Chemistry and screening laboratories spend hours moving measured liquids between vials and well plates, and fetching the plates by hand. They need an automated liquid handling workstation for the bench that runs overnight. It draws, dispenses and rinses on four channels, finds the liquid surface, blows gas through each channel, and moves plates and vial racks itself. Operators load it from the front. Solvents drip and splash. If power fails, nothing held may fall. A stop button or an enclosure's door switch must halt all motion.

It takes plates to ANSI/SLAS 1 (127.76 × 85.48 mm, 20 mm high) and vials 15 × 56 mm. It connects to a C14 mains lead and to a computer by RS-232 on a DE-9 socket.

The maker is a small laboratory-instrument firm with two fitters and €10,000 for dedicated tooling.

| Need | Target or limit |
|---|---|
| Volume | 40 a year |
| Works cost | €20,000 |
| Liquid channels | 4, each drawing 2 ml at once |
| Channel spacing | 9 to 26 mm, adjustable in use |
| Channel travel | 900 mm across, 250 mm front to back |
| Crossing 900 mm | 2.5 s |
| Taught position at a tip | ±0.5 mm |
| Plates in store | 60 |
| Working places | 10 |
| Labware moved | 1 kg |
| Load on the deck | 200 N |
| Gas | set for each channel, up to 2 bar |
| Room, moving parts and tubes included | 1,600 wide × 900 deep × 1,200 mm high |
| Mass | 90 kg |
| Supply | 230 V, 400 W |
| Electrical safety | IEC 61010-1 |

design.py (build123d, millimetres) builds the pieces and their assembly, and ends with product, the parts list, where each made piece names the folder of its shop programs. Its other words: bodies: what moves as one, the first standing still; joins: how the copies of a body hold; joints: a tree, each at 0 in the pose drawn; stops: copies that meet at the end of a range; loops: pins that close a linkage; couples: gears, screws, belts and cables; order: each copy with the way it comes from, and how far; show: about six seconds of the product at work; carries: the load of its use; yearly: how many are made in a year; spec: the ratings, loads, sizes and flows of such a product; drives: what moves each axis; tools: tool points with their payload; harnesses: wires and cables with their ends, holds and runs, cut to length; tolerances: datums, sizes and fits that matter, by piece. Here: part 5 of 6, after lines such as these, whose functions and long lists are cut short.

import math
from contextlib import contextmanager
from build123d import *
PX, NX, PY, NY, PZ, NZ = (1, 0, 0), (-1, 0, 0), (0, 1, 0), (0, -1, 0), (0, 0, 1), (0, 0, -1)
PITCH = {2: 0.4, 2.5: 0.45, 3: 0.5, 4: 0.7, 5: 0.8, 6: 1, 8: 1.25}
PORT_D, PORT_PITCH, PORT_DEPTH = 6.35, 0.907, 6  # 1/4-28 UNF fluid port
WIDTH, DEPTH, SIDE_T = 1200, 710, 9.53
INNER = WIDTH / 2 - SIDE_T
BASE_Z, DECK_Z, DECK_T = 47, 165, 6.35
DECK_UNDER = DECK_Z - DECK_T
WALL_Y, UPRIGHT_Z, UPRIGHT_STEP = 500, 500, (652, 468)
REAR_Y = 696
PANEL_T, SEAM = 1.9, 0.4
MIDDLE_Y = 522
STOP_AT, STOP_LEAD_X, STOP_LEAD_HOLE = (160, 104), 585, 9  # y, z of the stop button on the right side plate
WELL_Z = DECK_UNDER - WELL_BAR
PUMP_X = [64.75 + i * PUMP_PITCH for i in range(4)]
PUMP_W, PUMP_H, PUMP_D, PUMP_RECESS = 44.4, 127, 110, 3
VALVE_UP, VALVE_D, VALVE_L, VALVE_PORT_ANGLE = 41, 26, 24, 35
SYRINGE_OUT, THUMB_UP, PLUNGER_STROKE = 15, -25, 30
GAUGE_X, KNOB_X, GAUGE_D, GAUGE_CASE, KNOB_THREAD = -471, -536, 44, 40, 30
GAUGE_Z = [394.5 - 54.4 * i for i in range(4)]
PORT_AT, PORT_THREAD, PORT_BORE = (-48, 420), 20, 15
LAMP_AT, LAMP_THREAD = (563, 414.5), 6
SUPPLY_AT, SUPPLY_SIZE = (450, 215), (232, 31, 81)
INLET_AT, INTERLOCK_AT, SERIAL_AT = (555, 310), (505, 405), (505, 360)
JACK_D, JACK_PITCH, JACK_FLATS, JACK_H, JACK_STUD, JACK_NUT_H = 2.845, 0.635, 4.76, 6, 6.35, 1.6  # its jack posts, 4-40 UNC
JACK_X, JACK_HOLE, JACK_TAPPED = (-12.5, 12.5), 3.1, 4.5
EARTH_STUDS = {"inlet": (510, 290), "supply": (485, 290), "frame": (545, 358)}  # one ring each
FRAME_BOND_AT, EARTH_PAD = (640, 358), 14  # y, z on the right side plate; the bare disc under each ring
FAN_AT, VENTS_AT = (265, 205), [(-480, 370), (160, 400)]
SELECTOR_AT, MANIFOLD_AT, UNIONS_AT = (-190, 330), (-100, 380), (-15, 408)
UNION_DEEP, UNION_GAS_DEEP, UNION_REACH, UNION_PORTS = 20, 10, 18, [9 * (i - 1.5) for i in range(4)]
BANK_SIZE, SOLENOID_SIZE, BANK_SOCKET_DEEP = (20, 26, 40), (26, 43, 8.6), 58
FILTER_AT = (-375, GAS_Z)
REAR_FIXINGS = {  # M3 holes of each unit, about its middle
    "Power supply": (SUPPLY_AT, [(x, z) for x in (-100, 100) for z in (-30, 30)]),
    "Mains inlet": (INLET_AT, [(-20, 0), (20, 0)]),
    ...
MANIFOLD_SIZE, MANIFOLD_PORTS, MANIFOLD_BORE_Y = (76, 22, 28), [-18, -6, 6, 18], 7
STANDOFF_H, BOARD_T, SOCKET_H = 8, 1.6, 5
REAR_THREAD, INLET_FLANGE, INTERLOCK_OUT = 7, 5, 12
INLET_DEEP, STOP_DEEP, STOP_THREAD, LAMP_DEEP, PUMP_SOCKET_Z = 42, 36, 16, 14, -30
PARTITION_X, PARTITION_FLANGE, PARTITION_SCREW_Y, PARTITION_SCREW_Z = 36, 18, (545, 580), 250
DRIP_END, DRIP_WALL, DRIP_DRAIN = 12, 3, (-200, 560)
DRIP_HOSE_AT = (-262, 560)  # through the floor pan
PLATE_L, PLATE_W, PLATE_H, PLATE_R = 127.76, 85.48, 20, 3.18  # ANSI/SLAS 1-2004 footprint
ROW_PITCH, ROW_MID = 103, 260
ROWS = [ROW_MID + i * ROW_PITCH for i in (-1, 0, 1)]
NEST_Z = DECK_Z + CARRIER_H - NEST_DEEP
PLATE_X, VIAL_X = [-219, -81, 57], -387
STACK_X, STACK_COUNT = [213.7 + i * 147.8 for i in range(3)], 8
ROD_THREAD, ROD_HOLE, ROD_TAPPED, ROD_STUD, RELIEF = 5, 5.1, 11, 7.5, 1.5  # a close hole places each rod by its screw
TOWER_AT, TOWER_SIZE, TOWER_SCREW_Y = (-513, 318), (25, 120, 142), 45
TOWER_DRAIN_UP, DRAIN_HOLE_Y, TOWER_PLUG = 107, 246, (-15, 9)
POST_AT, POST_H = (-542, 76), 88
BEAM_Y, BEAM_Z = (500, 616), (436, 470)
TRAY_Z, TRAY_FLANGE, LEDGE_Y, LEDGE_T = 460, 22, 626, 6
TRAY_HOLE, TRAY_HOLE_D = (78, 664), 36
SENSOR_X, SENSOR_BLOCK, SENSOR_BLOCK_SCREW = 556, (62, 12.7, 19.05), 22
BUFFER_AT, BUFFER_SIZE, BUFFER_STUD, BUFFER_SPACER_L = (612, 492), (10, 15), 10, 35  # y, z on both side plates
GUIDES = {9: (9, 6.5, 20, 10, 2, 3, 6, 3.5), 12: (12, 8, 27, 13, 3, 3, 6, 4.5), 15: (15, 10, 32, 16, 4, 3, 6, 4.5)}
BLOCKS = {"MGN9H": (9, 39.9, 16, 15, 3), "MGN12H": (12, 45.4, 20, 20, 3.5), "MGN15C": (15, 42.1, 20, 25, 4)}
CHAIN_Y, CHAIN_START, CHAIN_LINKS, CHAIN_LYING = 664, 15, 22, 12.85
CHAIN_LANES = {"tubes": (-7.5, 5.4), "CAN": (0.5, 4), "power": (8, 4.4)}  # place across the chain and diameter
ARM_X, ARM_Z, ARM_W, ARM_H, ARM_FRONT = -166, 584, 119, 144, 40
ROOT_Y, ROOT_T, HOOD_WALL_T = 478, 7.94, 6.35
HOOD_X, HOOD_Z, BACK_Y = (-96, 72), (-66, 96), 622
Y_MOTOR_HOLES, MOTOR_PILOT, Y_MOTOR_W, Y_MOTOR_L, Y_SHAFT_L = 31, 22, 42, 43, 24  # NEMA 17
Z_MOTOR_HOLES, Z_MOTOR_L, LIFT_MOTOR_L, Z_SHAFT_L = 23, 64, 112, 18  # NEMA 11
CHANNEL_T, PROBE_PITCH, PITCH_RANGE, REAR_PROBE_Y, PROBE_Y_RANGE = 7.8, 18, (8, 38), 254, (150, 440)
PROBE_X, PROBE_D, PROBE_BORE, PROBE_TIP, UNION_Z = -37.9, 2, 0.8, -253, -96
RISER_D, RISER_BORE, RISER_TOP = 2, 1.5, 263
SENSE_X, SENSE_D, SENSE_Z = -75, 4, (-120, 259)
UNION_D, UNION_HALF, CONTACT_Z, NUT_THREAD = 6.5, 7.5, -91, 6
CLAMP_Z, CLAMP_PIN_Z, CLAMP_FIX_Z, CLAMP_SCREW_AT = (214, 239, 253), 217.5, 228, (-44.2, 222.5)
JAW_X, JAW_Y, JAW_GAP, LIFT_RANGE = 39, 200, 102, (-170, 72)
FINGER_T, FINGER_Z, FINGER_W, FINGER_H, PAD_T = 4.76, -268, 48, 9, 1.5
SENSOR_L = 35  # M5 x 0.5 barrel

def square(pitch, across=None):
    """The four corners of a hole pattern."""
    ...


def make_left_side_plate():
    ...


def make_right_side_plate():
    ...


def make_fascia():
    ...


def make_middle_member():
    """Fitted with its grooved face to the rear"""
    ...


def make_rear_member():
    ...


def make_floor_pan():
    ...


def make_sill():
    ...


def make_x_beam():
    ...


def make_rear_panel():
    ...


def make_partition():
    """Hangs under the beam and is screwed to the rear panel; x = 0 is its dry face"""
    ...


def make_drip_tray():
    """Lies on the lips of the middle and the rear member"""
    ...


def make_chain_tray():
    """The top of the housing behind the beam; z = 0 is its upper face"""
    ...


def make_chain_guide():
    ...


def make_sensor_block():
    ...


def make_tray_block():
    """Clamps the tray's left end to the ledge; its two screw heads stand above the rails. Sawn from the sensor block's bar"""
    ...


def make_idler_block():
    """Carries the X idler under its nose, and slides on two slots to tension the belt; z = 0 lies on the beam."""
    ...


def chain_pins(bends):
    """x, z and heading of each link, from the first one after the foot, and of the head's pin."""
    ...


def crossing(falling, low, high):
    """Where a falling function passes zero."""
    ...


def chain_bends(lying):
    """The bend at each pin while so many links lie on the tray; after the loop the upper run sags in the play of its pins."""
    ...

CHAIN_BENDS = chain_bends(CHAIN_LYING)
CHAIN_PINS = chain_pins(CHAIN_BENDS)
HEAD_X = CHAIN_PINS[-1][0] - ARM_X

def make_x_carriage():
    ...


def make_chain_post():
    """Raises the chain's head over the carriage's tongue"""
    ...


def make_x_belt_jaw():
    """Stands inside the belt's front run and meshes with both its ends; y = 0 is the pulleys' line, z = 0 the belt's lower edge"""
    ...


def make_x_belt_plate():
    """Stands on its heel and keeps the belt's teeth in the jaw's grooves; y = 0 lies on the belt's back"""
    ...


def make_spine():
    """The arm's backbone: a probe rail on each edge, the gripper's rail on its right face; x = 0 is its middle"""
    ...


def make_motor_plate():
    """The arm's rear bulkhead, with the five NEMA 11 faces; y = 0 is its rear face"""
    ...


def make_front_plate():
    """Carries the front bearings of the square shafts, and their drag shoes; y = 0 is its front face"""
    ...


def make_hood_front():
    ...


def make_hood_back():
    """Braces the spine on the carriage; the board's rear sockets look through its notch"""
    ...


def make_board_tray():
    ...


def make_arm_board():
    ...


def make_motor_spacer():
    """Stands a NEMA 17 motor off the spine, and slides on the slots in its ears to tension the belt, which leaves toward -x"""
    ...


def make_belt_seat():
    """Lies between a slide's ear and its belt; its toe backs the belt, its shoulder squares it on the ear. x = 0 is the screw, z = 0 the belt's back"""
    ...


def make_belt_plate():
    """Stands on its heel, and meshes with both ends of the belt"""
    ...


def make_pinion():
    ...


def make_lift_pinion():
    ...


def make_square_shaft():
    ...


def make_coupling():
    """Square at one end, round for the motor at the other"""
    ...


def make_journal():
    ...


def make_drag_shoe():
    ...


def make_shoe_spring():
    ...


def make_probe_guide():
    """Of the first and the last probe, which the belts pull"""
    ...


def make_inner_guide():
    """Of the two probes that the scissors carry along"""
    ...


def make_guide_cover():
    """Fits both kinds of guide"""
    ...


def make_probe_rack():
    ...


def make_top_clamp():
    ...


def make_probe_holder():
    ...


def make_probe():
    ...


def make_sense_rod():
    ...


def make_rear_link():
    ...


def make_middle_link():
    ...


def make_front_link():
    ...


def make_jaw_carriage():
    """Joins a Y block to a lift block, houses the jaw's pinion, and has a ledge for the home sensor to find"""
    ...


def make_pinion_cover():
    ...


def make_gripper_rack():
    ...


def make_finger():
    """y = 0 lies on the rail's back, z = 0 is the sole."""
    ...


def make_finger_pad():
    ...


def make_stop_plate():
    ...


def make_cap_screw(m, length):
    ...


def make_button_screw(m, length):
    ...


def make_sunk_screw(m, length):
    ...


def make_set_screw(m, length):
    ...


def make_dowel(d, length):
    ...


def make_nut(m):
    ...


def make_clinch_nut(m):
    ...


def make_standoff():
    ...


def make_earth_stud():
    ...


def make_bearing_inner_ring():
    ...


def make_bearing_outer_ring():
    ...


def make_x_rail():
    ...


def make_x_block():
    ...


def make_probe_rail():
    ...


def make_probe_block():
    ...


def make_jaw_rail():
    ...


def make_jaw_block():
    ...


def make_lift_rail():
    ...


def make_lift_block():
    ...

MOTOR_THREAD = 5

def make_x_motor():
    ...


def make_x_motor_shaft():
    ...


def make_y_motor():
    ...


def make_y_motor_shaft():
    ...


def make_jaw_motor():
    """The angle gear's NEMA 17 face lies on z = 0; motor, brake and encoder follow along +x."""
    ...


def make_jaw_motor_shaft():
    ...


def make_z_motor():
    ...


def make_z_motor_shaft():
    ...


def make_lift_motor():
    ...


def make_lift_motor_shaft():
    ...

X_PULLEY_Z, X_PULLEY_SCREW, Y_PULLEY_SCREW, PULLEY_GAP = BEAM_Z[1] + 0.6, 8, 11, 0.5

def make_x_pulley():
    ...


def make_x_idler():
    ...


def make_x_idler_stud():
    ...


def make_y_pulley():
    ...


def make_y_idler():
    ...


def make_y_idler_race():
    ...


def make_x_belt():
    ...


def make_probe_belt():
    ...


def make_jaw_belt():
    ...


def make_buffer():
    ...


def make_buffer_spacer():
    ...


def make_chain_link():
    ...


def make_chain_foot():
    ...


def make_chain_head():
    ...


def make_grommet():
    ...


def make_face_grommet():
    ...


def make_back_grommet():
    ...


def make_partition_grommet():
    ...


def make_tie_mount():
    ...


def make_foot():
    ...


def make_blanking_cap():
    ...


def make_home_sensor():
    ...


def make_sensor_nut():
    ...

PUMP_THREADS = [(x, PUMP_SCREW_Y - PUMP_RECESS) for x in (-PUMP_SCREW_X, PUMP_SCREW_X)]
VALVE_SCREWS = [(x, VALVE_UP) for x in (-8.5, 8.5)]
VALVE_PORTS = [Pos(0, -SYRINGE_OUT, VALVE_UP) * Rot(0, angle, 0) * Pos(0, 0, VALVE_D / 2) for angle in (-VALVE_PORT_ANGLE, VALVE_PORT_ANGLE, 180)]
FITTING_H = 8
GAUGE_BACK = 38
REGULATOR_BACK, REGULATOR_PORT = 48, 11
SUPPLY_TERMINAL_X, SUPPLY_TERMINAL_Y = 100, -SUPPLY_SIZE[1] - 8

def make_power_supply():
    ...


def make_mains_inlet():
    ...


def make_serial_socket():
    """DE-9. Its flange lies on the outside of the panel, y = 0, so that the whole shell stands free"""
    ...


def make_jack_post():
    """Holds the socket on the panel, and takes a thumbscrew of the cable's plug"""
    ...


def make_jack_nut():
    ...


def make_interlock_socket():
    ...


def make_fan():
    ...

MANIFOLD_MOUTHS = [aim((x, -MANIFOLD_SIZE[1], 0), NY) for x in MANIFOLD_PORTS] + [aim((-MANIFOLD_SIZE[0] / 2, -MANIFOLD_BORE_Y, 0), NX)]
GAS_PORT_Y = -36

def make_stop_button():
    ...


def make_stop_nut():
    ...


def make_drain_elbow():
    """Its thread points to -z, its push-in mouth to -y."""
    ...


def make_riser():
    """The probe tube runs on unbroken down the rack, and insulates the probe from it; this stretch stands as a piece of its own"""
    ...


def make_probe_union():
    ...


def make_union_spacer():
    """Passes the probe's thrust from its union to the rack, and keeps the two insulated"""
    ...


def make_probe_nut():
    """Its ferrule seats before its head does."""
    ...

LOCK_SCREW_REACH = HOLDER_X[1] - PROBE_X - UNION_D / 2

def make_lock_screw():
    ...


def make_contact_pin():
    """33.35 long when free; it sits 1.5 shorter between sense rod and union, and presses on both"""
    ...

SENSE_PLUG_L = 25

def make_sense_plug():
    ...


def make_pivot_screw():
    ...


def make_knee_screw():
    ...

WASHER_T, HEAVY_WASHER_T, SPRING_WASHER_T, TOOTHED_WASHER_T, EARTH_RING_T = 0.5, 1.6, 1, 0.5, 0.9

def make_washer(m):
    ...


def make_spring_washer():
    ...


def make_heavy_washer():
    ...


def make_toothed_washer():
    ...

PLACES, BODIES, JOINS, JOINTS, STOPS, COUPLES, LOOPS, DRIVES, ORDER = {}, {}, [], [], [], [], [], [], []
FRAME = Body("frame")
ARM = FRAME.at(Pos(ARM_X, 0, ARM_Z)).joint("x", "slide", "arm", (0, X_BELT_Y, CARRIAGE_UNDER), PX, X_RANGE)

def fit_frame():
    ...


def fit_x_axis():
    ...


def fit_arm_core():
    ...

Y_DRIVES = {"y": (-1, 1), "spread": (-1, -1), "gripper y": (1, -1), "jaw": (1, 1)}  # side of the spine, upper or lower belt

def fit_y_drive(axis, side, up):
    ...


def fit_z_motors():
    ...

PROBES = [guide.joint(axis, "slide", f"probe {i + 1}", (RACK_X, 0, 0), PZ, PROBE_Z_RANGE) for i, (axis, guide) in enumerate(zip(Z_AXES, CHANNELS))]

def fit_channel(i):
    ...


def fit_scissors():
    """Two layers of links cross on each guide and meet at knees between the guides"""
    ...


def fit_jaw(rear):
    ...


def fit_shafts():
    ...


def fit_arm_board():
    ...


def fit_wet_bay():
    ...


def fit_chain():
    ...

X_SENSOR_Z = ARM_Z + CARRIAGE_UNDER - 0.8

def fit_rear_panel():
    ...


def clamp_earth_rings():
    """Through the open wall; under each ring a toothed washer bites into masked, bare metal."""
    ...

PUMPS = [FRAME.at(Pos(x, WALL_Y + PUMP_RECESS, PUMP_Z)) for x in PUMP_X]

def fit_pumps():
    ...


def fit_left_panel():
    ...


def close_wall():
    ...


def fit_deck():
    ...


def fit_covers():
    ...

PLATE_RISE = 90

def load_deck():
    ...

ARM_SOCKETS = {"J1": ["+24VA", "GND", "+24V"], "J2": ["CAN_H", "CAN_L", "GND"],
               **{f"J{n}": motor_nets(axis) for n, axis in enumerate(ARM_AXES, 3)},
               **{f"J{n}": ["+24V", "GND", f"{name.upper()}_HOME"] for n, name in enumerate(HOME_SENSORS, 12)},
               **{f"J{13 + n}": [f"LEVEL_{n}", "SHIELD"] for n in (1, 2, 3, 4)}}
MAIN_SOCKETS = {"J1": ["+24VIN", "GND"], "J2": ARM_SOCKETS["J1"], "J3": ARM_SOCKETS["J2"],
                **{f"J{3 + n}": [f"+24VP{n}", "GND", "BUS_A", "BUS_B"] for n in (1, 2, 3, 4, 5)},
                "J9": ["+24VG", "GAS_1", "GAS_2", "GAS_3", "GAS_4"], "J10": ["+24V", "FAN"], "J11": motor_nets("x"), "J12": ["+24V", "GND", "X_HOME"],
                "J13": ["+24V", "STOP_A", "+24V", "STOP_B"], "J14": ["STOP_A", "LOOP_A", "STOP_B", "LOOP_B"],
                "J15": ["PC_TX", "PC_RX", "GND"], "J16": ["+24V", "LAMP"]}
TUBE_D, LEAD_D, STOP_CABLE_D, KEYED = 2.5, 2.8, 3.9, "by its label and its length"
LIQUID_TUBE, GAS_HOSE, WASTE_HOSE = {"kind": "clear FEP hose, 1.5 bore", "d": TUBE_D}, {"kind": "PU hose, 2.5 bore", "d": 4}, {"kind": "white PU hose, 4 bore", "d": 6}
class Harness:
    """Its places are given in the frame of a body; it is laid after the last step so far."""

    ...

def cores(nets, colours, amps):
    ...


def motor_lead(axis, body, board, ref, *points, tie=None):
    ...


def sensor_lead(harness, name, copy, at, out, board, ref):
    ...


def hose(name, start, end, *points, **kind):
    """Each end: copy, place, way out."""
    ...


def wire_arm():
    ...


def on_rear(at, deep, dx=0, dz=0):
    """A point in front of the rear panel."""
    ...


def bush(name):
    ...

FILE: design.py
def wire_rear_panel():
    with Harness("mains") as mains:
        mains.end("inlet", "Mains inlet-1", "spade 6.3", on_rear(INLET_AT, INLET_DEEP), NY, PZ, pitch=12)
        mains.end("supply", "Power supply-1", "ferrule", on_rear(SUPPLY_AT, -SUPPLY_TERMINAL_Y, SUPPLY_TERMINAL_X), NY, NZ, pitch=9.5)
        for n, name in enumerate(("inlet", "supply"), 1):
            mains.end(name + " earth", f"Earth stud-{n}", "ring M4", on_rear(EARTH_STUDS[name], TOOTHED_WASHER_T), NZ, NY)
        mains.tie("tie", "Right side plate-1", (INNER, 606, 258), NX, NZ, 6)
        mains.run("inlet", (562, 612, 302), "tie", (558, 616, 218), "supply", cover="sleeve")
        mains.run("inlet earth", (512, 678, 266), (545, 640, 262), (578, 616, 238), "tie")
        mains.run("supply earth", (487, 676, 266), (520, 630, 284), (570, 606, 284), "tie")
        mains.pin_to_pin("inlet", "supply", ["L", "N"], "0.75 mm2 600 V", ["brown", "blue"], [2, 2])
        mains.wires += [["PE", start, end, "0.75 mm2 600 V green-yellow"] for start, end in (("inlet.3", "inlet earth.1"), ("supply earth.1", "supply.3"))]
    with Harness("frame bond") as bond:
        bond.end("panel", "Earth stud-3", "ring M4", on_rear(EARTH_STUDS["frame"], TOOTHED_WASHER_T), PX, NY)
        bond.end("frame", "Right side plate-1", "ring M4", (INNER - TOOTHED_WASHER_T, *FRAME_BOND_AT), PY, NX)
        bond.run("panel", (INNER - 8, REAR_Y - 10, FRAME_BOND_AT[1]), "frame")
        bond.wires.append(["PE", "panel.1", "frame.1", "0.75 mm2 600 V green-yellow"])
    with Harness("supply lead") as lead:
        lead.plug("Main", "J1")
        lead.end("supply", "Power supply-1", "ferrule", on_rear(SUPPLY_AT, -SUPPLY_TERMINAL_Y, -SUPPLY_TERMINAL_X), NY, PZ, pitch=9.5)
        lead.run("supply", (348, 618, 255), "J1", cover="twisted")
        lead.pin_to_pin("supply", "J1", MAIN_SOCKETS["J1"], "AWG14", ["red", "black"], [11.8, 11.8])
    for name, ref, at, out, amps, point in (
            ("Fan", "J10", on_rear(FAN_AT, 20, 25, 30), PZ, 0.1, (308, 658, 290)),
            ("Interlock socket", "J14", on_rear(INTERLOCK_AT, 12), NY, 0.06, (472, 652, 394)),
            ("Serial socket", "J15", on_rear(SERIAL_AT, 12), NY, 0.01, (482, 658, 351))):
        with Harness(name.lower() + " lead") as lead:
            lead.plug("Main", ref)
            lead.end("unit", name + "-1", "lead", at, out)
            lead.run("unit", point, ref, cover="twisted")
            lead.pin_to_pin(ref, "unit", MAIN_SOCKETS[ref], "AWG24", ["red", "white", "black", "blue"], [amps] * 4)
    with Harness("stop button lead") as lead:
        lead.plug("Main", "J13")
        lead.end("button", "Stop button-1", "ferrule", (WIDTH / 2 - STOP_DEEP, *STOP_AT), NX, PZ, pitch=5)
        for n, (y, z, along) in enumerate(((280, STOP_AT[1], PY), (430, STOP_AT[1], PY), (565, 170, PZ), (565, 310, PZ)), 1):
            lead.tie(f"tie {n}", "Right side plate-1", (INNER, y, z), NX, along, STOP_CABLE_D)
        lead.tie("panel", "Rear panel-1", (520, REAR_Y, 383), NY, PX, STOP_CABLE_D)
        lead.run("button", (525, 190, STOP_AT[1]), "tie 1", "tie 2", (STOP_LEAD_X, MIDDLE_Y, STOP_AT[1]), "tie 3", "tie 4", (570, 625, 378), "panel", (470, 655, 395), "J13")
        lead.cable("J13", "button", kind="4x0.14 cable", d=STOP_CABLE_D, cores=cores(MAIN_SOCKETS["J13"], ["brown", "white", "green", "yellow"], [0.06] * 4))
    with Harness("gas valve lead") as lead:
        lead.plug("Main", "J9")
        lead.end("valves", "Solenoid bank-1", "JST PH 5", on_rear(UNIONS_AT, BANK_SOCKET_DEEP, 0, -BANK_SIZE[2] / 2 - SOCKET_H), NZ, PX)
        for n, (x, z, along) in enumerate(((235, 252, PX), (100, 220, PX), (0, 270, PZ)), 1):
            lead.tie(f"tie {n}", "Rear panel-1", (x, REAR_Y, z), NY, along, 3.8)
        lead.run("J9", (292, 666, 296), "tie 1", "tie 2", bush("gas valves"), (6, 682, 228), "tie 3", (-10, 652, 325), "valves", cover="twisted")
        lead.pin_to_pin("J9", "valves", MAIN_SOCKETS["J9"], "AWG24", ["red", "white", "yellow", "green", "blue"], [0.35] + [0.09] * 4)
    motor_lead("x", FRAME, "Main", "J11", (466, 630, 378), (490, 576, 380))
    with Harness("x home lead") as lead:
        sensor_lead(lead, "sensor", "Home sensor-3", (SENSOR_X, LEDGE_Y, X_SENSOR_Z - SENSOR_L), NZ, "Main", "J12")
        lead.tie("tie", "Rear panel-1", (470, REAR_Y, 428), NY, PX, 2)
        lead.run("sensor", (544, 646, 432), "tie", (412, 664, 414), "J12")
    for lane, ref, top, z, tray_x, x, kind, colours, amps in (
            ("power", "J2", "J1", 428, 134, 64, "3x0.34 chain cable", ["brown", "blue", "black"], [3, 3.2, 0.2]),
            ("CAN", "J3", "J2", 412, 148, 51, "3x0.14 screened chain cable", ["yellow", "green", "brown"], [0.05] * 3)):
        y, d = CHAIN_Y + CHAIN_LANES[lane][0], CHAIN_LANES[lane][1]
        with Harness(f"arm {lane} cable") as cable:
            cable.ends.update(base={"board": "Main board-1", "ref": ref}, arm={"board": "Arm board-1", "ref": top})
            cable.tie("panel", "Rear panel-1", (275, REAR_Y, z), NY, PX, d)
            cable.tie("tray", "Chain tray-1", (tray_x, y, TRAY_Z - PANEL_T), NZ, PX, d)
            cable.run("base", (330, 654, z - 8), "panel", "tray", (TRAY_HOLE[0], y, TRAY_Z - 1), "foot")
            cable.chain_lane(lane)
            cable.body = ARM
            cable.tie("hood", "Hood back-1", (x, BACK_Y + HOOD_WALL_T, 22), PY, PZ, d)
            cable.run("head", (x, y - 10, -20), "hood", (x - 16, 652, 68), "arm")
            cable.cable("base", "arm", kind=kind, d=d, cores=cores(MAIN_SOCKETS[ref], colours, amps))


def lay_drain():
    x, under = TOWER_AT[0], BASE_Z - PANEL_T
    with Harness("drain") as drain:
        drain.end("tower", "Drain elbow-2", "fitting", (x, DRAIN_HOLE_Y, DECK_Z + TOWER_DRAIN_UP - 18), NZ)
        drain.ends["waste"] = {"by": "open", "at": [x, REAR_Y, under - 7], "out": NY}
        for name, y in (("front", 530), ("rear", 640)):
            drain.tie(name, "Floor pan-1", (x, y, under), NZ, PY, 6)
        drain.run("tower", (x, DRAIN_HOLE_Y, DECK_UNDER), (x, 310, 60), (x, 440, under - 7), "front", "rear", "waste")
        drain.cable("tower", "waste", **WASTE_HOSE)


def lay_tray_drain():
    x, under = DRIP_HOSE_AT[0], BASE_Z - PANEL_T
    with Harness("tray drain") as drain:
        drain.end("tray", "Drain elbow-1", "fitting", (DRIP_DRAIN[0] - 18, DRIP_DRAIN[1], DECK_Z - 12), NX)
        drain.ends["waste"] = {"by": "open", "at": [x, REAR_Y, under - 7], "out": NY}
        drain.tie("rear", "Floor pan-1", (x, 650, under), NZ, PY, 6)
        drain.run("tray", (x + 5, 552, 120), (*DRIP_HOSE_AT, BASE_Z), (x, 595, 22), "rear", "waste")
        drain.cable("tray", "waste", **WASTE_HOSE)


def lay_gauge_lines():
    for n, z in enumerate(GAUGE_Z, 1):
        hose(f"gauge line {n}", (f"Regulator-{n}", (KNOB_X, WALL_Y + REGULATOR_BACK, z - 12), PY), (f"Gauge-{n}", (GAUGE_X, WALL_Y + GAUGE_BACK, z), PY),
             (-503, 586, z - 12), **GAS_HOSE)


def lay_gas_hoses():
    """Those of the regulators are long enough to be plugged with the left panel held 120 off."""
    back, front = WALL_Y + REGULATOR_BACK, REAR_Y + GAS_PORT_Y
    with Harness("gas lines") as lines:
        for n, (z, port) in enumerate(zip(GAUGE_Z, UNION_PORTS), 1):
            lines.end(f"regulator {n}", f"Regulator-{n}", "fitting", (KNOB_X + REGULATOR_PORT, back, z), PY)
            lines.end(f"valve {n}", "Solenoid bank-1", "fitting", on_rear(UNIONS_AT, UNION_GAS_DEEP, -UNION_REACH, port), NX)
            lines.run(f"regulator {n}", (-490, 608, z + 10), (-420, 575, z + 10), (-345, 550, z + 10), (-290, 610, (z + 418) / 2), (-255, 678, 418 - 6 * n), "left")
            lines.run("right", f"valve {n}")
            lines.cable(f"regulator {n}", f"valve {n}", **GAS_HOSE)
        for name, x in (("left", -195), ("right", -100)):
            lines.tie(name, "Rear panel-1", (x, REAR_Y, 418), NY, PX, 9.6)
        lines.run("left", "right")
    for n, z in enumerate(GAUGE_Z, 1):
        regulator = f"Regulator-{n}"
        hose(f"gas supply {n}", ("Gas filter-1", (FILTER_AT[0], front, z), NY), (regulator, (KNOB_X - REGULATOR_PORT, back, z), PY),
             (-410, 615, z), (-465, 650, z), (-525, 665, z), (-555, 610, z), **GAS_HOSE)


def wire_pumps():
    with Harness("pump bus") as bus:
        for n, (x, pump) in enumerate(zip(PUMP_X, PUMPS), 1):
            bus.end(f"unit {n}", f"Pump-{n}", "JST PH 4", (0, PUMP_D + SOCKET_H, PUMP_SOCKET_Z), PY, PX, pump, keyed=KEYED)
            tie_x = max(x, PARTITION_X + 52)
            bus.tie(f"tie {n}", "Rear panel-1", (tie_x, REAR_Y, 350), NY, PX, 3.4 * math.sqrt(n + 1))
            bus.run(f"tie {n}", (tie_x - 26, 676, 326), (x - 6, 648, 286), f"unit {n}")
        bus.end("unit 5", "Selector valve-1", "JST PH 4", on_rear(SELECTOR_AT, 50, 0, -21 - SOCKET_H), NZ, PX)
        for name, x, z in (("middle", -30, 310), ("left", -125, 270)):
            bus.tie(name, "Rear panel-1", (x, REAR_Y, z), NY, PX, 3.4)
        bus.run("tie 4", "tie 3", "tie 2", "tie 1", bush("selector"), "middle", "left", (-180, 656, 278), "unit 5")
        for n in (1, 2, 3, 4, 5):
            ref = f"J{3 + n}"
            bus.plug("Main", ref)
            bus.run(ref, (298, 664, 320 + 13 * n), "tie 4")
            bus.pin_to_pin(ref, f"unit {n}", MAIN_SOCKETS[ref], "AWG24", ["red", "black"], [1.5, 1.5])
            bus.cable(ref, f"unit {n}", kind="2x0.14 twisted pair", d=2, cores=[["BUS_A", "3", "3", "yellow", 0.03], ["BUS_B", "4", "4", "green", 0.03]])


def lay_selector_line():
    hose("selector line", ("Selector valve-1", on_rear(SELECTOR_AT, 10, 21 + FITTING_H), PX),
         ("Tube fitting-5", on_rear(MANIFOLD_AT, MANIFOLD_BORE_Y, -MANIFOLD_SIZE[0] / 2 - FITTING_H), NX), (-146, 682, 342), (-161, 684, 368), **LIQUID_TUBE)


def lay_pump_tubes():
    """Their rear ends are made up while the bay is open; the others are threaded through the port as the left panel goes on."""
    with Harness("pump tubes") as tubes:
        for n, (x, pump) in enumerate(zip(PUMP_X, PUMPS), 1):
            tubes.tie(f"duct {n}", "X beam-1", (x - 42, WALL_Y, 463), NY, PX, 1.2 * TUBE_D * math.sqrt(10 - 2 * n), after="@left panel")
            for k, (side, points) in enumerate((("in", [(x - 20, 488, 400), (x - 19, 490, 442)]), ("out", [(x + 24, 488, 405), (x + 6, 490, 450)]))):
                tubes.end(f"{side} {n}", f"Tube fitting-{4 + 2 * n + k}", "fitting", (0, 0, FITTING_H), PZ, frame=pump.at(VALVE_PORTS[k]), after="@left panel")
                tubes.run(f"{side} {n}", *points, f"duct {n}")
            tubes.end(f"feed {n}", f"Tube fitting-{n}", "fitting", on_rear(MANIFOLD_AT, MANIFOLD_SIZE[1] + FITTING_H, MANIFOLD_PORTS[n - 1]), NY)
            tubes.end(f"union {n}", "Solenoid bank-1", "fitting", on_rear(UNIONS_AT, UNION_DEEP, -UNION_REACH, UNION_PORTS[n - 1]), NX)
            for end, side in ((f"feed {n}", "in"), (f"union {n}", "out")):
                tubes.run("beam", end)
                tubes.cable(f"{side} {n}", end, **LIQUID_TUBE)
        tubes.tie("beam", "X beam-1", (PORT_AT[0], 546, BEAM_Z[0]), NZ, PY, 8.5)
        tubes.run("duct 4", "duct 3", "duct 2", "duct 1", (-16, 488, 448), (-42, 486, 424), (PORT_AT[0], WALL_Y + 5, PORT_AT[1]), "beam")


def lay_probe_tubes():
    lane, four = CHAIN_Y + CHAIN_LANES["tubes"][0], 2.4 * RISER_D
    with Harness("probe tubes") as tubes:
        for n, (z, probe) in enumerate(zip(UNION_PORTS, PROBES), 1):
            tubes.end(f"union {n}", "Solenoid bank-1", "fitting", on_rear(UNIONS_AT, UNION_DEEP, UNION_REACH, z), PX)
            tubes.end(f"probe {n}", f"Riser-{n}", "fitting", (PROBE_X, 0, RISER_TOP), PZ, frame=probe)
            tubes.run(f"union {n}", bush("probe tubes"), (TRAY_HOLE[0], lane + 2, TRAY_Z - 2), (50, lane, 471), "foot")
            tubes.run("hood", *map(ARM.point, arch(TUBE_ARCH, n)), f"probe {n}")
            tubes.cable(f"union {n}", f"probe {n}", kind="blue PTFE hose 2x1.5", d=RISER_D)
        tubes.chain_lane("tubes", cover="braid")
        tubes.body = ARM
        for name, x, z, along in (("back", -20, 14, NX), ("hood", -85, 84, leaning(-10))):
            tubes.tie(name, "Hood back-1", (x, BACK_Y + HOOD_WALL_T, z), PY, along, four)
        tubes.run("head", (HEAD_X + 46, 650, -16), "back", (-80, 636, 30), "hood")


def wire_level_leads():
    with Harness("level leads", ARM) as leads:
        leads.tie("hood", "Hood back-1", (-66, BACK_Y + HOOD_WALL_T, 84), PY, leaning(15), 2.4 * LEAD_D)
        for n, probe in enumerate(PROBES, 1):
            ref = f"J{13 + n}"
            leads.plug("Arm", ref)
            leads.end(f"probe {n}", f"Sense rod-{n}", "mould", (SENSE_X, 0, CLAMP_Z[2] + SENSE_PLUG_L), PZ, frame=probe, drawn=f"Sense plug-{n}")
            leads.run(ref, (10 * n - 40, 646, 68), (2 * n - 62, 644, 50 - 3 * n), "hood", *arch(LEAD_ARCH, n), f"probe {n}")
            leads.cable(ref, f"probe {n}", kind="2x0.08 screened robot cable", d=LEAD_D, cores=cores(ARM_SOCKETS[ref], ["white", "black"], [0.001] * 2))  # black is the screen's drain wire


# Where the fitter leads the free loops over the arm; they sag from there, and fan out toward the probes
TUBE_ARCH = [(-230, 570, 235), (-120, 400, 120), (-305, 655, 245), (-270, 720, 5), (-230, 615, 15), (-200, 445, 110), (-175, 370, 200), (-140, 590, 460)]
LEAD_ARCH = [(-90, 590, 215), (-135, 585, 215), (-180, 570, 150), (-195, 510, 60), (-200, 445, 150), (-190, 380, 270), (-135, 300, 315), (-85, 240, 305)]

def arch(points, n):
    return [Vector(point) + Vector(-4, -PROBE_PITCH * i / len(points), 3) * (n - 2.5) for i, point in enumerate(points, 1)]


def leaning(angle):
    return math.sin(math.radians(angle)), 0, math.cos(math.radians(angle))


def wire_lamp():
    with Harness("lamp lead") as lead:
        lead.plug("Main", "J16")
        lead.end("lamp", "Lamp-1", "lead", (LAMP_AT[0], WALL_Y + LAMP_DEEP, LAMP_AT[1]), PY)
        lead.run("lamp", (545, 524, 408), (500, 530, 340), (470, 600, 290), "J16", cover="twisted")
        lead.pin_to_pin("J16", "lamp", MAIN_SOCKETS["J16"], "AWG24", ["red", "black"], [0.01, 0.01])


# ================================================================ order of assembly
fit_frame()
fit_x_axis()
fit_arm_core()
for axis_name, belt_place in Y_DRIVES.items():
    fit_y_drive(axis_name, *belt_place)
fit_z_motors()
for channel in range(4):
    fit_channel(channel)
fit_scissors()
fit_jaw(0)
fit_jaw(1)
fit_shafts()
fit_arm_board()
wire_arm()
fit_wet_bay()
lay_tray_drain()
fit_chain()
fit_rear_panel()
wire_rear_panel()
clamp_earth_rings()
fit_deck()
lay_drain()
fit_pumps()
wire_pumps()
lay_selector_line()
lay_probe_tubes()
lay_gas_hoses()
lay_pump_tubes()
fit_left_panel()
wire_level_leads()
wire_lamp()
close_wall()
fit_covers()
load_deck()


# ================================================================ parts list
DARK, WHITE, IVORY, GREEN = "#37424b paint", "#e4e4e2 paint", "#f2efe4 paint", "#4cc23c paint"
BLACK, STEEL, ALU = "#25262a paint", "stainless steel", "aluminium"
AL, AL_PROFILE, AL_SHEET, AL_HARD = "aluminium 6061-T6", "aluminium 6063-T6", "aluminium 5052-H32", "aluminium 7075-T6"
SS, SS_FREE, SS_WET, POM, BRASS = "stainless steel 304", "stainless steel 303", "stainless steel 316", "acetal (POM)", "brass C360"


def thread(d, start, along, length, male=False, pitch=None):
    return {"male": male, "d": d, "pitch": pitch or PITCH[d], "from": list(start), "to": list(Vector(start) + Vector(along) * length)}


def stud(d, length, pitch=None, start=0):
    return [thread(d, (0, 0, start), NZ, length, True, pitch)]


def made(material, finish, *names, **words):
    return {name: {"folder": name.lower().replace(" ", "_"), "material": material, "finish": finish, **words} for name in names}


def bought(what, *parts):
    """Each part: name, material, finish, grams, and its threads if it has any."""
    return {name: {"bought": what, "material": material, "finish": finish, **({"grams": grams} if grams else {}), **({"threads": more[0]} if more else {})}
            for name, material, finish, grams, *more in parts}


def motor_parts(what, name, grams, holes=0, m=0):
    return bought(what, (name, "steel", BLACK, grams, [thread(m, (*p, 0), NZ, MOTOR_THREAD) for p in square(holes) if m]), (name + " shaft", "steel", STEEL, 0))


def guide_parts(kind, name):
    size, _, along, across, deep = BLOCKS[kind]
    holes = [thread(GUIDES[size][5], (*p, GUIDES[size][3]), NZ, deep) for p in square(along, across)]
    return bought(f"stainless linear guide {kind}, preloaded, with wipers", (name + " rail", SS, STEEL, 0), (name + " block", SS, STEEL, 0, holes))


def rear_part(what, name, material, finish, grams, *threads):
    return bought(what, (name, material, finish, grams, [*threads, *[thread(3, (x, 0, z), NY, REAR_THREAD) for x, z in REAR_FIXINGS[name][1]]]))


def port_threads(mouths):
    return [thread(PORT_D, mouth.position, -mouth.z_axis.direction, PORT_DEPTH, pitch=PORT_PITCH) for mouth in mouths]


STANDARDS = {"Cap screw": "ISO4762", "Button screw": "ISO7380", "Sunk screw": "ISO10642", "Set screw": "ISO4026", "Dowel": "ISO2338", "Nut": "ISO4032",
             "Washer": "ISO7089", "Clinch nut": "CLINCH"}
PUMP_HOLES = ([thread(3, (*p, up * PUMP_H / 2), (0, 0, -up), 6) for p in PUMP_THREADS for up in (-1, 1)]
              + [thread(3, (x, 0, z), PY, 6) for x, z in VALVE_SCREWS])
ROD_FOOT = [thread(ROD_THREAD, (0, 0, 0), PZ, ROD_TAPPED)]

PIECES = {
    **made(AL, DARK, "Left side plate", "Right side plate", "Well floor", "Well bar", "Cross member", "Hood front", "Hood back"),
    **made(AL_PROFILE, DARK, "Fascia", "Middle member", "Rear member"),
    **made(AL_PROFILE, WHITE, "X beam", "Tube duct", "Chain guide"),
    **made(AL_PROFILE, GREEN, "Guard bar"),
    **made(AL, GREEN, "Left guard bracket", "Right guard bracket"),
    **made(AL, IVORY, "Deck"),
    **made(AL, WHITE, "Sill"),
    **made(AL_SHEET, WHITE, "Left panel", "Right panel", "Pump panel", "Rear panel", "Chain tray", "Stand plate"),
    **made(AL_SHEET, DARK, "Floor pan", "Front cover", "Side cover", "Top strip", "Hood"),
    **made(AL_SHEET, ALU, "Board tray", "Partition"),
    **made(AL, "black anodised", "Plate carrier", "Vial block", "Vial lid", "Lid handle"),
    **made(AL, ALU, "Sensor block", "Tray block", "Idler block", "X carriage", "X belt jaw", "X belt plate", "Spine", "Motor plate", "Front plate", "Motor spacer",
           "Belt seat", "Belt plate", "Chain post"),
    **made(AL_HARD, ALU, "Probe guide", "Inner guide", "Guide cover", "Jaw carriage", "Pinion cover"),
    **made(SS_FREE, STEEL, "Stacker rod", threads=ROD_FOOT),
    **made(SS_FREE, STEEL, "Post stem", threads=ROD_FOOT + stud(ROD_THREAD, ROD_STUD, start=POST_H + ROD_STUD)),
    **made(SS_FREE, STEEL, "Post head", threads=[thread(ROD_THREAD, (0, 0, 0), PZ, ROD_STUD + 2)]),
    **made(SS, STEEL, "Square shaft", "Probe rack", "Gripper rack", "Sense rod", "Rear link", "Middle link", "Front link", "Finger", "Stop plate"),
    **made(SS_WET, STEEL, "Probe"),
    **made("spring steel", "zinc steel", "Shoe spring"),
    **made(BRASS, "brass", "Pinion", "Lift pinion", "Coupling", "Journal"),
    **made(POM, "#ecedee plastic", "Top clamp", "Probe holder", "Stand wall", "Drag shoe"),
    **made(POM, "#6c747c plastic", "Tube port", threads=stud(PORT_THREAD, 12, 1)),
    **made("PP", "#f6f5f0 plastic", "Wash tower", "Drip tray"),
    **made("PP", "#eadcc0 plastic", "Trough lid"),
    **made("rubber EPDM", "black rubber", "Finger pad"),
    **made("rubber FKM", "#d8d6d0 plastic", "Lid mat"),
    **made("FR4", "green plastic", "Main board", "Arm board"),
    **{name: {"bought": f"{STANDARDS[kind]} {size}", "finish": STEEL} for name in PLACES for kind, _, size in [name.rpartition(" ")] if kind in STANDARDS},
    "Standoff": {"bought": f"STANDOFF M3x{STANDOFF_H}"},
    "Earth stud": {"bought": "STUD M4x12"},
    "Bearing inner ring": {"bought": "BEARING 688"},
    "Bearing outer ring": {"bought": "BEARING 688"},
    "Sensor nut": {"bought": "ISO4035 M5x0.5", "finish": STEEL},
    **guide_parts("MGN15C", "X"), **guide_parts("MGN9H", "Probe"), **guide_parts("MGN12H", "Jaw"), **guide_parts("MGN12H", "Lift"),
    **motor_parts("stepper motor NEMA 23, 1.5 N m, 2 A, with encoder", "X motor", 1100),
    **motor_parts("stepper motor NEMA 17, 0.26 N m, 1 A, with encoder", "Y motor", 250, Y_MOTOR_HOLES, 3),
    **motor_parts("geared stepper motor NEMA 11, 0.095 N m, 0.67 A, 3:1 bevel gearhead with a 42 mm flange, with encoder and 24 V brake", "Jaw motor", 380, Y_MOTOR_HOLES, 3),
    **motor_parts("stepper motor NEMA 11, 0.12 N m, 0.67 A, with encoder", "Z motor", 200, Z_MOTOR_HOLES, 2.5),
    **motor_parts("geared stepper motor NEMA 11, 0.095 N m, 0.67 A, 5:1 planetary, with encoder and 24 V brake", "Lift motor", 340, Z_MOTOR_HOLES, 2.5),
    **bought("timing pulley HTD 5M, 20 teeth", ("X pulley", AL, ALU, 0, [thread(4, (3.2, 0, X_PULLEY_SCREW), PX, 12)])),
    **bought("timing pulley GT2, 20 teeth", ("Y pulley", AL, ALU, 0, [thread(3, (2.5, 0, Y_PULLEY_SCREW), PX, 5.5)])),
    **bought("ball-bearing idler pulley HTD 5M, 20 teeth, on an M5 stud", ("X idler", AL, ALU, 0), ("X idler stud", "steel", STEEL, 0, stud(5, 7, start=21.4))),
    **bought("ball-bearing idler pulley GT2, 20 teeth", ("Y idler", AL, ALU, 0), ("Y idler race", "steel", STEEL, 0)),
    **bought("open steel-cord timing belt HTD 5M-9, 2320 long", ("X belt", "TPU", "#4a4a48 plastic", 0)),
    **bought("open timing belt GT2-6, 1094 long", ("Probe belt", "rubber CR", "black rubber", 0)),
    **bought("open timing belt GT2-6, 974 long", ("Jaw belt", "rubber CR", "black rubber", 0)),
    **bought("polyurethane buffer 10 x 15, 90 Shore A, with M4 stud", ("Buffer", "TPU", "black rubber", 0, stud(4, BUFFER_STUD))),
    **bought("hexagon spacer M4 x 35, male and female", ("Buffer spacer", SS, STEEL, 0, [*stud(4, 8), thread(4, (0, 0, BUFFER_SPACER_L), NZ, BUFFER_STUD + 2)])),
    **bought("energy chain 17 x 25, pitch 30.5, R38", *[(name, "PA6", "#17181c plastic", 0) for name in ("Chain link", "Chain foot", "Chain head")]),
    **bought("heavy washer DIN 7349 M4", ("Heavy washer", SS, STEEL, 0)),
    **bought("lock washer DIN 7980 M3", ("Spring washer", SS, STEEL, 0)),
    **bought("insulating washer 2.2 x 5 x 1.5", ("Union spacer", "PA6", "white plastic", 0)),
    **bought("toothed lock washer DIN 6797 M4", ("Toothed washer", SS, STEEL, 0)),
    **bought("rubber grommet 36", ("Grommet", "rubber EPDM", "black rubber", 0)),
    **bought("rubber push-in grommet 9 for a 4 mm wall", ("Face grommet", "rubber EPDM", "black rubber", 0)),
    **bought("rubber push-in grommet 9 for a 2.5 mm wall", ("Back grommet", "rubber EPDM", "black rubber", 0)),
    **bought("rubber grommet 18", ("Partition grommet", "rubber EPDM", "black rubber", 0)),
    **bought("self-adhesive cable tie mount 12 x 12", ("Tie mount", "PA6", "white plastic", 0)),
    **bought("stainless levelling foot 48, M8", ("Foot", SS, STEEL, 130, stud(8, 38, start=70))),
    **bought("blanking cap for a 22.5 hole", ("Blanking cap", "PA6", "#2b2b2d plastic", 0)),
    **bought("inductive sensor M5, 1.5 mm on all metals, 24 V NPN, with lead", ("Home sensor", SS, STEEL, 0, stud(5, SENSOR_L, 0.5))),
    **bought("syringe pump module, 30 mm stroke, 3000 steps, stepper motor and 3-port valve actuator, 24 V 1.5 A, RS-485",
             ("Pump", AL, "#1b191c paint", 1170, PUMP_HOLES), ("Pump slide", AL, BLACK, 0, [thread(3, (0, 3 - SYRINGE_OUT, THUMB_UP), PY, 8)]),
             ("Valve", "PTFE", "#cbbfa6 plastic", 0, port_threads(VALVE_PORTS)), ("Valve plug", "PTFE", "#8a8780 plastic", 0)),
    **bought("glass syringe 2.5 ml, 30 mm stroke, PTFE tip", ("Syringe cap", SS_WET, STEEL, 0, stud(PORT_D, 7, PORT_PITCH, 5)),
             ("Syringe barrel", "glass", "clear", 0), ("Plunger", SS_WET, STEEL, 0)),
    **bought("thumb screw M3 x 12", ("Thumb screw", SS, STEEL, 0, stud(3, 12))),
    **bought("flanged tube fitting 1/4-28", ("Tube fitting", "PTFE", "white plastic", 0, stud(PORT_D, 6, PORT_PITCH, 1))),
    **bought("panel nut M20 x 1", ("Port nut", "PA6", "grey plastic", 0, [thread(PORT_THREAD, (0, 0, 0), PZ, 5, pitch=1)])),
    **bought("panel pressure gauge 40, 0 to 2.5 bar", ("Gauge", SS, "chrome", 70, stud(GAUGE_CASE, 22, 1)), ("Gauge dial", AL, "#dcdae6 paint", 0),
             ("Gauge needle", AL, BLACK, 0), ("Gauge glass", "glass", "clear", 0)),
    **bought("ring nut M40 x 1", ("Gauge nut", AL, ALU, 0, [thread(GAUGE_CASE, (0, 0, 0), PZ, 5, pitch=1)])),
    **bought("panel pressure regulator 0.1 to 2 bar, push-in 4", ("Regulator", "PA6", "#a3a39b plastic", 120, stud(KNOB_THREAD, 8.9, 1.5, 7))),
    **bought("ring nut M30 x 1.5", ("Regulator nut", AL, ALU, 0, [thread(KNOB_THREAD, (0, 0, 0), PZ, 5, pitch=1.5)])),
    **bought("green LED panel lamp 24 V 10 mA, with leads", ("Lamp", "PC", "#d8ee6a plastic", 0, stud(LAMP_THREAD, LAMP_DEEP, 0.5))),
    **bought("panel nut M6 x 0.5", ("Lamp nut", BRASS, "chrome", 0, [thread(LAMP_THREAD, (0, 0, 0), PZ, 2, pitch=0.5)])),
    **rear_part("enclosed power supply 100-240 V to 24 V 400 W", "Power supply", AL, ALU, 850),
    **bought("mains inlet C14 with switch, filter and fuses T 4 A", ("Mains inlet", "PA6-GF30 V0", "black plastic", 90)),
    **bought("panel socket DE-9 with leads", ("Serial socket", "PBT-GF30", STEEL, 0)),
    **bought("D-sub jack post 4-40, male and female",
             ("Jack post", BRASS, "chrome", 0, [*stud(JACK_D, JACK_STUD, JACK_PITCH), thread(JACK_D, (0, 0, JACK_H), NZ, JACK_TAPPED, pitch=JACK_PITCH)])),
    **bought("small-pattern nut 4-40", ("Jack nut", BRASS, "chrome", 0, [thread(JACK_D, (0, 0, 0), PZ, JACK_NUT_H, pitch=JACK_PITCH)])),
    **rear_part("panel socket M12, 4 pins, with leads", "Interlock socket", "PBT-GF30", STEEL, 0, thread(12, (0, INTERLOCK_OUT, 0), NY, 10, True, 1)),
    **bought("bridging plug M12, two channels", ("Interlock plug", BRASS, "chrome", 0, [thread(12, (0, 0, 0), NZ, 8, pitch=1)])),
    **rear_part("five-port PEEK manifold, flat-bottom 1/4-28", "Liquid manifold", "PPSU", "#cfc4ae plastic", 0, *port_threads(MANIFOLD_MOUTHS)),
    **rear_part("fan 60 x 25, 24 V 2 W", "Fan", "PBT-GF30", "black plastic", 60),
    **rear_part("six-way PTFE selector valve, 24 V 0.5 A, RS-485", "Selector valve", AL, ALU, 330),
    **rear_part("gas filter 5 micron with four push-in outlets", "Gas filter", AL, ALU, 260),
    **rear_part("bank of four 3/2 solenoid isolation valves with FFKM diaphragms on a PTFE manifold, vacuum to 3 bar, 24 V 2 W", "Solenoid bank", "PTFE", "white plastic", 160),
    **bought("latching emergency stop button 22 mm for panels to 10 mm, two positive-opening NC contacts, 24 V 3 A", ("Stop button", "PA6", "#c81e1e plastic", 0, stud(22, STOP_THREAD, 1))),
    **bought("ring nut M22 x 1", ("Stop nut", "PA6", "black plastic", 0, [thread(22, (0, 0, 0), PZ, 5, pitch=1)])),
    **bought("push-in elbow M8 for 6 mm hose", ("Drain elbow", "PP", "#33384a plastic", 0, stud(8, 7))),
    **bought("stainless reagent trough 250 ml", ("Trough", SS_WET, "chrome", 0)),
    **bought("PTFE tube 2 x 1.5", ("Riser", "PTFE", "#a9c8ee plastic", 0)),
    **bought("union 2 mm with ferrules", ("Probe union", SS_WET, STEEL, 0)),
    **bought("PEEK nut M4 with ferrule for 2 mm", ("Probe nut", "PPSU", "#cfc4ae plastic", 0, stud(4, NUT_THREAD - 1))),
    **bought("nylon thumb screw M2.5", ("Lock screw", "PA6", "black plastic", 0, stud(2.5, LOCK_SCREW_REACH))),
    **bought("gold-plated pogo pin P125, 2.02 x 33.35", ("Contact pin", BRASS, "brass", 0)),
    **bought("screened plug for a 4 mm pin", ("Sense plug", "PA6", "black plastic", 0)),
    **bought("shoulder screw 3 x 4.1, M2", ("Pivot screw", SS_FREE, STEEL, 0, stud(2, 4))),
    **bought("shoulder screw 3 x 2.1, M2", ("Knee screw", SS_FREE, STEEL, 0, stud(2, 2))),
    "Microplate": {"bought": "12-well microplate, ANSI/SLAS", "material": "PS", "finish": "clear", "grams": 60, "prop": True},
    "Vial": {"bought": "glass vial 15 x 56", "material": "glass", "finish": "clear", "prop": True},
}


def chain_lying(x):
    """How many links lie on the tray with the arm at x."""
    return crossing(lambda lying: chain_pins(chain_bends(lying))[-1][0] - CHAIN_PINS[-1][0] - x, 1, 18.45)


def travel_x(start, end, seconds, **others):
    """The arm runs along X while the chain rolls on its tray; others go from the first to the second of their values."""
    count = math.ceil(abs(end - start) / 6)
    for k in range(1, count + 1):
        x = start + (end - start) * k / count
        bends = {f"chain {n}": round(b - drawn, 3) for n, (b, drawn) in enumerate(zip(chain_bends(chain_lying(x)), CHAIN_BENDS), 1)}
        yield {"move": {"x": x, **{name: a + (b - a) * k / count for name, (a, b) in others.items()}, **bends}, "seconds": seconds / count, "steady": True}


def each(joint, value):
    return {joint.format(n): value for n in (1, 2, 3, 4)}


def jaws(clear):
    """Both pads stand so far from a plate of the front row."""
    return {"gripper y": ROWS[0] - GRIP_GAP / 2 - clear - JAW_Y, "jaw": GRIP_GAP + 2 * clear - JAW_GAP}


WELL_PITCH = 26
SOURCE_X, TARGET_X = (x - WELL_PITCH / 2 - ARM_X - PROBE_X for x in (PLATE_X[0], PLATE_X[2]))
GRIP_X = STACK_X[0] - ARM_X - JAW_X
DIP = NEST_Z + 6 - ARM_Z - PROBE_TIP
WELL_ROW_Y, WELL_SPREAD = ROW_MID + WELL_PITCH - REAR_PROBE_Y, 3 * (WELL_PITCH - PROBE_PITCH)
GRIP_GAP, GRIP_OPEN, OVER_RODS = PLATE_W + 2 * (FINGER_T + PAD_T), 1.5, 20
GRIP_LIFT = WELL_Z + (STACK_COUNT - 1) * PLATE_H + 2 - ARM_Z - FINGER_Z
THREE_DOWN = {"z1": DIP, "z2": DIP, "z3": DIP, "z4": DIP + 30}  # a column of these plates has three wells
SAMPLE_STROKE = 10  # 0.83 ml stays within the 4.5 ml of a probe's line; it takes 0.3 bar either way at 0.7 ml/s, and 0.9 bar at the pump's top speed
SHOW = [
    *travel_x(0, SOURCE_X, 0.6, y=(0, WELL_ROW_Y + ROW_PITCH), spread=(0, WELL_SPREAD)),
    {"move": THREE_DOWN, "seconds": 0.6},
    {"move": each("plunger {}", -SAMPLE_STROKE), "seconds": 1.2},
    {"move": each("z{}", 0), "seconds": 0.6},
    *travel_x(SOURCE_X, TARGET_X, 1, y=(WELL_ROW_Y + ROW_PITCH, WELL_ROW_Y - ROW_PITCH)),
    {"move": THREE_DOWN, "seconds": 0.6},
    {"move": each("plunger {}", 0), "seconds": 1.2},
    {"move": {**each("z{}", 0), **each("valve {}", 180 - VALVE_PORT_ANGLE), **jaws(GRIP_OPEN), "lift": OVER_RODS}, "seconds": 0.6},
    *travel_x(TARGET_X, GRIP_X, 0.6),
    {"move": {"lift": GRIP_LIFT}, "seconds": 0.6},
    {"move": jaws(0), "seconds": 0.3},
    {"move": {"lift": GRIP_LIFT + PLATE_RISE, "top plate": PLATE_RISE, **each("plunger {}", -PLUNGER_STROKE)}, "seconds": 1.3},  # the pumps draw wash liquid
    {"move": {"lift": GRIP_LIFT, "top plate": 0}, "seconds": 0.9},
    {"move": jaws(GRIP_OPEN), "seconds": 0.3},
    {"move": {"lift": OVER_RODS}, "seconds": 0.6},
]


def copies(name, piece):
    return [place * piece for place in PLACES[name]]


if __name__ == "__main__":
    assembly = Compound(children=[
        *copies("Left side plate", make_left_side_plate()),  # Left side plate
        *copies("Fascia", make_fascia()),  # Fascia
        *copies("Middle member", make_middle_member()),  # Middle member
        *copies("Face grommet", make_face_grommet()),  # Face grommet
        *copies("Back grommet", make_back_grommet()),  # Back grommet
        *copies("Rear member", make_rear_member()),  # Rear member
        *copies("X beam", make_x_beam()),  # X beam
        *copies("Sunk screw M6x25", make_sunk_screw(6, 25)),  # Sunk screw M6x25
        *copies("Right side plate", make_right_side_plate()),  # Right side plate
        *copies("Floor pan", make_floor_pan()),  # Floor pan
        *copies("Button screw M4x8", make_button_screw(4, 8)),  # Button screw M4x8
        *copies("Foot", make_foot()),  # Foot
        *copies("Nut M8", make_nut(8)),  # Nut M8
        *copies("Blanking cap", make_blanking_cap()),  # Blanking cap
        *copies("Stop button", make_stop_button()),  # Stop button
        *copies("Stop nut", make_stop_nut()),  # Stop nut
        *copies("Sill", make_sill()),  # Sill
        *copies("Cap screw M4x35", make_cap_screw(4, 35)),  # Cap screw M4x35
        *copies("Dowel 4x10", make_dowel(4, 10)),  # Dowel 4x10
        *copies("X motor", make_x_motor()),  # X motor
        *copies("X motor shaft", make_x_motor_shaft()),  # X motor shaft
        *copies("X pulley", make_x_pulley()),  # X pulley
        *copies("Set screw M4x8", make_set_screw(4, 8)),  # Set screw M4x8
        *copies("Sunk screw M4x16", make_sunk_screw(4, 16)),  # Sunk screw M4x16
        *copies("Nut M4", make_nut(4)),  # Nut M4
        *copies("Idler block", make_idler_block()),  # Idler block
        *copies("X idler stud", make_x_idler_stud()),  # X idler stud
        *copies("X idler", make_x_idler()),  # X idler
        *copies("Heavy washer", make_heavy_washer()),  # Heavy washer
        *copies("Cap screw M4x20", make_cap_screw(4, 20)),  # Cap screw M4x20
        *copies("X belt", make_x_belt()),  # X belt
        *copies("X belt jaw", make_x_belt_jaw()),  # X belt jaw
        *copies("X belt plate", make_x_belt_plate()),  # X belt plate
        *copies("Cap screw M3x14", make_cap_screw(3, 14)),  # Cap screw M3x14
        *copies("X rail", make_x_rail()),  # X rail
        *copies("X block", make_x_block()),  # X block
        *copies("Cap screw M3x12", make_cap_screw(3, 12)),  # Cap screw M3x12
        *copies("Buffer spacer", make_buffer_spacer()),  # Buffer spacer
        *copies("Buffer", make_buffer()),  # Buffer
        *copies("X carriage", make_x_carriage()),  # X carriage
        *copies("Spine", make_spine()),  # Spine
        *copies("Sunk screw M5x25", make_sunk_screw(5, 25)),  # Sunk screw M5x25
        *copies("Hood back", make_hood_back()),  # Hood back
        *copies("Sunk screw M3x20", make_sunk_screw(3, 20)),  # Sunk screw M3x20
        *copies("Chain post", make_chain_post()),  # Chain post
        *copies("Sunk screw M4x20", make_sunk_screw(4, 20)),  # Sunk screw M4x20
        *copies("Cap screw M3x16", make_cap_screw(3, 16)),  # Cap screw M3x16
        *copies("Motor plate", make_motor_plate()),  # Motor plate
        *copies("Dowel 3x10", make_dowel(3, 10)),  # Dowel 3x10
        *copies("Cap screw M4x16", make_cap_screw(4, 16)),  # Cap screw M4x16
        *copies("Home sensor", make_home_sensor()),  # Home sensor
        *copies("Sensor nut", make_sensor_nut()),  # Sensor nut
        *copies("Probe rail", make_probe_rail()),  # Probe rail
        *copies("Probe block", make_probe_block()),  # Probe block
        *copies("Jaw rail", make_jaw_rail()),  # Jaw rail
        *copies("Jaw block", make_jaw_block()),  # Jaw block
        *copies("Cap screw M3x8", make_cap_screw(3, 8)),  # Cap screw M3x8
        *copies("Y motor", make_y_motor()),  # Y motor
        *copies("Y motor shaft", make_y_motor_shaft()),  # Y motor shaft
        *copies("Y pulley", make_y_pulley()),  # Y pulley
        *copies("Set screw M3x4", make_set_screw(3, 4)),  # Set screw M3x4
        *copies("Motor spacer", make_motor_spacer()),  # Motor spacer
        *copies("Washer M3", make_washer(3)),  # Washer M3
        *copies("Y idler race", make_y_idler_race()),  # Y idler race
        *copies("Y idler", make_y_idler()),  # Y idler
        *copies("Probe belt", make_probe_belt()),  # Probe belt
        *copies("Jaw motor", make_jaw_motor()),  # Jaw motor
        *copies("Jaw motor shaft", make_jaw_motor_shaft()),  # Jaw motor shaft
        *copies("Jaw belt", make_jaw_belt()),  # Jaw belt
        *copies("Z motor", make_z_motor()),  # Z motor
        *copies("Z motor shaft", make_z_motor_shaft()),  # Z motor shaft
        *copies("Cap screw M2.5x12", make_cap_screw(2.5, 12)),  # Cap screw M2.5x12
        *copies("Coupling", make_coupling()),  # Coupling
        *copies("Lift motor", make_lift_motor()),  # Lift motor
        *copies("Lift motor shaft", make_lift_motor_shaft()),  # Lift motor shaft
        *copies("Probe guide", make_probe_guide()),  # Probe guide
        *copies("Pinion", make_pinion()),  # Pinion
        *copies("Probe rack", make_probe_rack()),  # Probe rack
        *copies("Guide cover", make_guide_cover()),  # Guide cover
        *copies("Sunk screw M3x6", make_sunk_screw(3, 6)),  # Sunk screw M3x6
        *copies("Top clamp", make_top_clamp()),  # Top clamp
        *copies("Probe holder", make_probe_holder()),  # Probe holder
        *copies("Dowel 2x8", make_dowel(2, 8)),  # Dowel 2x8
        *copies("Sunk screw M2x8", make_sunk_screw(2, 8)),  # Sunk screw M2x8
        *copies("Probe union", make_probe_union()),  # Probe union
        *copies("Union spacer", make_union_spacer()),  # Union spacer
        *copies("Riser", make_riser()),  # Riser
        *copies("Probe", make_probe()),  # Probe
        *copies("Probe nut", make_probe_nut()),  # Probe nut
        *copies("Lock screw", make_lock_screw()),  # Lock screw
        *copies("Contact pin", make_contact_pin()),  # Contact pin
        *copies("Sense rod", make_sense_rod()),  # Sense rod
        *copies("Sunk screw M2x6", make_sunk_screw(2, 6)),  # Sunk screw M2x6
        *copies("Sense plug", make_sense_plug()),  # Sense plug
        *copies("Belt seat", make_belt_seat()),  # Belt seat
        *copies("Belt plate", make_belt_plate()),  # Belt plate
        *copies("Cap screw M3x30", make_cap_screw(3, 30)),  # Cap screw M3x30
        *copies("Inner guide", make_inner_guide()),  # Inner guide
        *copies("Cap screw M3x25", make_cap_screw(3, 25)),  # Cap screw M3x25
        *copies("Rear link", make_rear_link()),  # Rear link
        *copies("Middle link", make_middle_link()),  # Middle link
        *copies("Knee screw", make_knee_screw()),  # Knee screw
        *copies("Front link", make_front_link()),  # Front link
        *copies("Pivot screw", make_pivot_screw()),  # Pivot screw
        *copies("Jaw carriage", make_jaw_carriage()),  # Jaw carriage
        *copies("Sunk screw M3x14", make_sunk_screw(3, 14)),  # Sunk screw M3x14
        *copies("Lift rail", make_lift_rail()),  # Lift rail
        *copies("Lift block", make_lift_block()),  # Lift block
        *copies("Gripper rack", make_gripper_rack()),  # Gripper rack
        *copies("Finger", make_finger()),  # Finger
        *copies("Finger pad", make_finger_pad()),  # Finger pad
        *copies("Cap screw M2.5x6", make_cap_screw(2.5, 6)),  # Cap screw M2.5x6
        *copies("Stop plate", make_stop_plate()),  # Stop plate
        *copies("Button screw M3x14", make_button_screw(3, 14)),  # Button screw M3x14
        *copies("Spring washer", make_spring_washer()),  # Spring washer
        *copies("Lift pinion", make_lift_pinion()),  # Lift pinion
        *copies("Pinion cover", make_pinion_cover()),  # Pinion cover
        *copies("Front plate", make_front_plate()),  # Front plate
        *copies("Journal", make_journal()),  # Journal
        *copies("Bearing inner ring", make_bearing_inner_ring()),  # Bearing inner ring
        *copies("Bearing outer ring", make_bearing_outer_ring()),  # Bearing outer ring
        *copies("Square shaft", make_square_shaft()),  # Square shaft
        *copies("Set screw M3x3", make_set_screw(3, 3)),  # Set screw M3x3
        *copies("Drag shoe", make_drag_shoe()),  # Drag shoe
        *copies("Shoe spring", make_shoe_spring()),  # Shoe spring
        *copies("Set screw M5x6", make_set_screw(5, 6)),  # Set screw M5x6
        *copies("Hood front", make_hood_front()),  # Hood front
        *copies("Board tray", make_board_tray()),  # Board tray
        *copies("Standoff", make_standoff()),  # Standoff
        *copies("Button screw M3x8", make_button_screw(3, 8)),  # Button screw M3x8
        *copies("Arm board", make_arm_board()),  # Arm board
        *copies("Button screw M3x6", make_button_screw(3, 6)),  # Button screw M3x6
        *copies("Tie mount", make_tie_mount()),  # Tie mount
        *copies("Drip tray", make_drip_tray()),  # Drip tray
        *copies("Drain elbow", make_drain_elbow()),  # Drain elbow
        *copies("Partition", make_partition()),  # Partition
        *copies("Clinch nut M3", make_clinch_nut(3)),  # Clinch nut M3
        *copies("Partition grommet", make_partition_grommet()),  # Partition grommet
        *copies("Chain tray", make_chain_tray()),  # Chain tray
        *copies("Clinch nut M4", make_clinch_nut(4)),  # Clinch nut M4
        *copies("Grommet", make_grommet()),  # Grommet
        *copies("Chain guide", make_chain_guide()),  # Chain guide
        *copies("Button screw M4x10", make_button_screw(4, 10)),  # Button screw M4x10
        *copies("Tray block", make_tray_block()),  # Tray block
        *copies("Sensor block", make_sensor_block()),  # Sensor block
        *copies("Sunk screw M4x25", make_sunk_screw(4, 25)),  # Sunk screw M4x25
        *copies("Chain foot", make_chain_foot()),  # Chain foot
        *copies("Cap screw M3x10", make_cap_screw(3, 10)),  # Cap screw M3x10
        *copies("Chain link", make_chain_link()),  # Chain link
        *copies("Chain head", make_chain_head()),  # Chain head
        *copies("Rear panel", make_rear_panel()),  # Rear panel
        *copies("Earth stud", make_earth_stud()),  # Earth stud
        *copies("Toothed washer", make_toothed_washer()),  # Toothed washer
        *copies("Power supply", make_power_supply()),  # Power supply
        *copies("Mains inlet", make_mains_inlet()),  # Mains inlet
        *copies("Button screw M3x10", make_button_screw(3, 10)),  # Button screw M3x10
        *copies("Serial socket", make_serial_socket()),  # Serial socket
        *copies("Jack post", make_jack_post()),  # Jack post
        *copies("Jack nut", make_jack_nut()),  # Jack nut
        *copies("Interlock socket", make_interlock_socket()),  # Interlock socket
        *copies("Fan", make_fan()),  # Fan
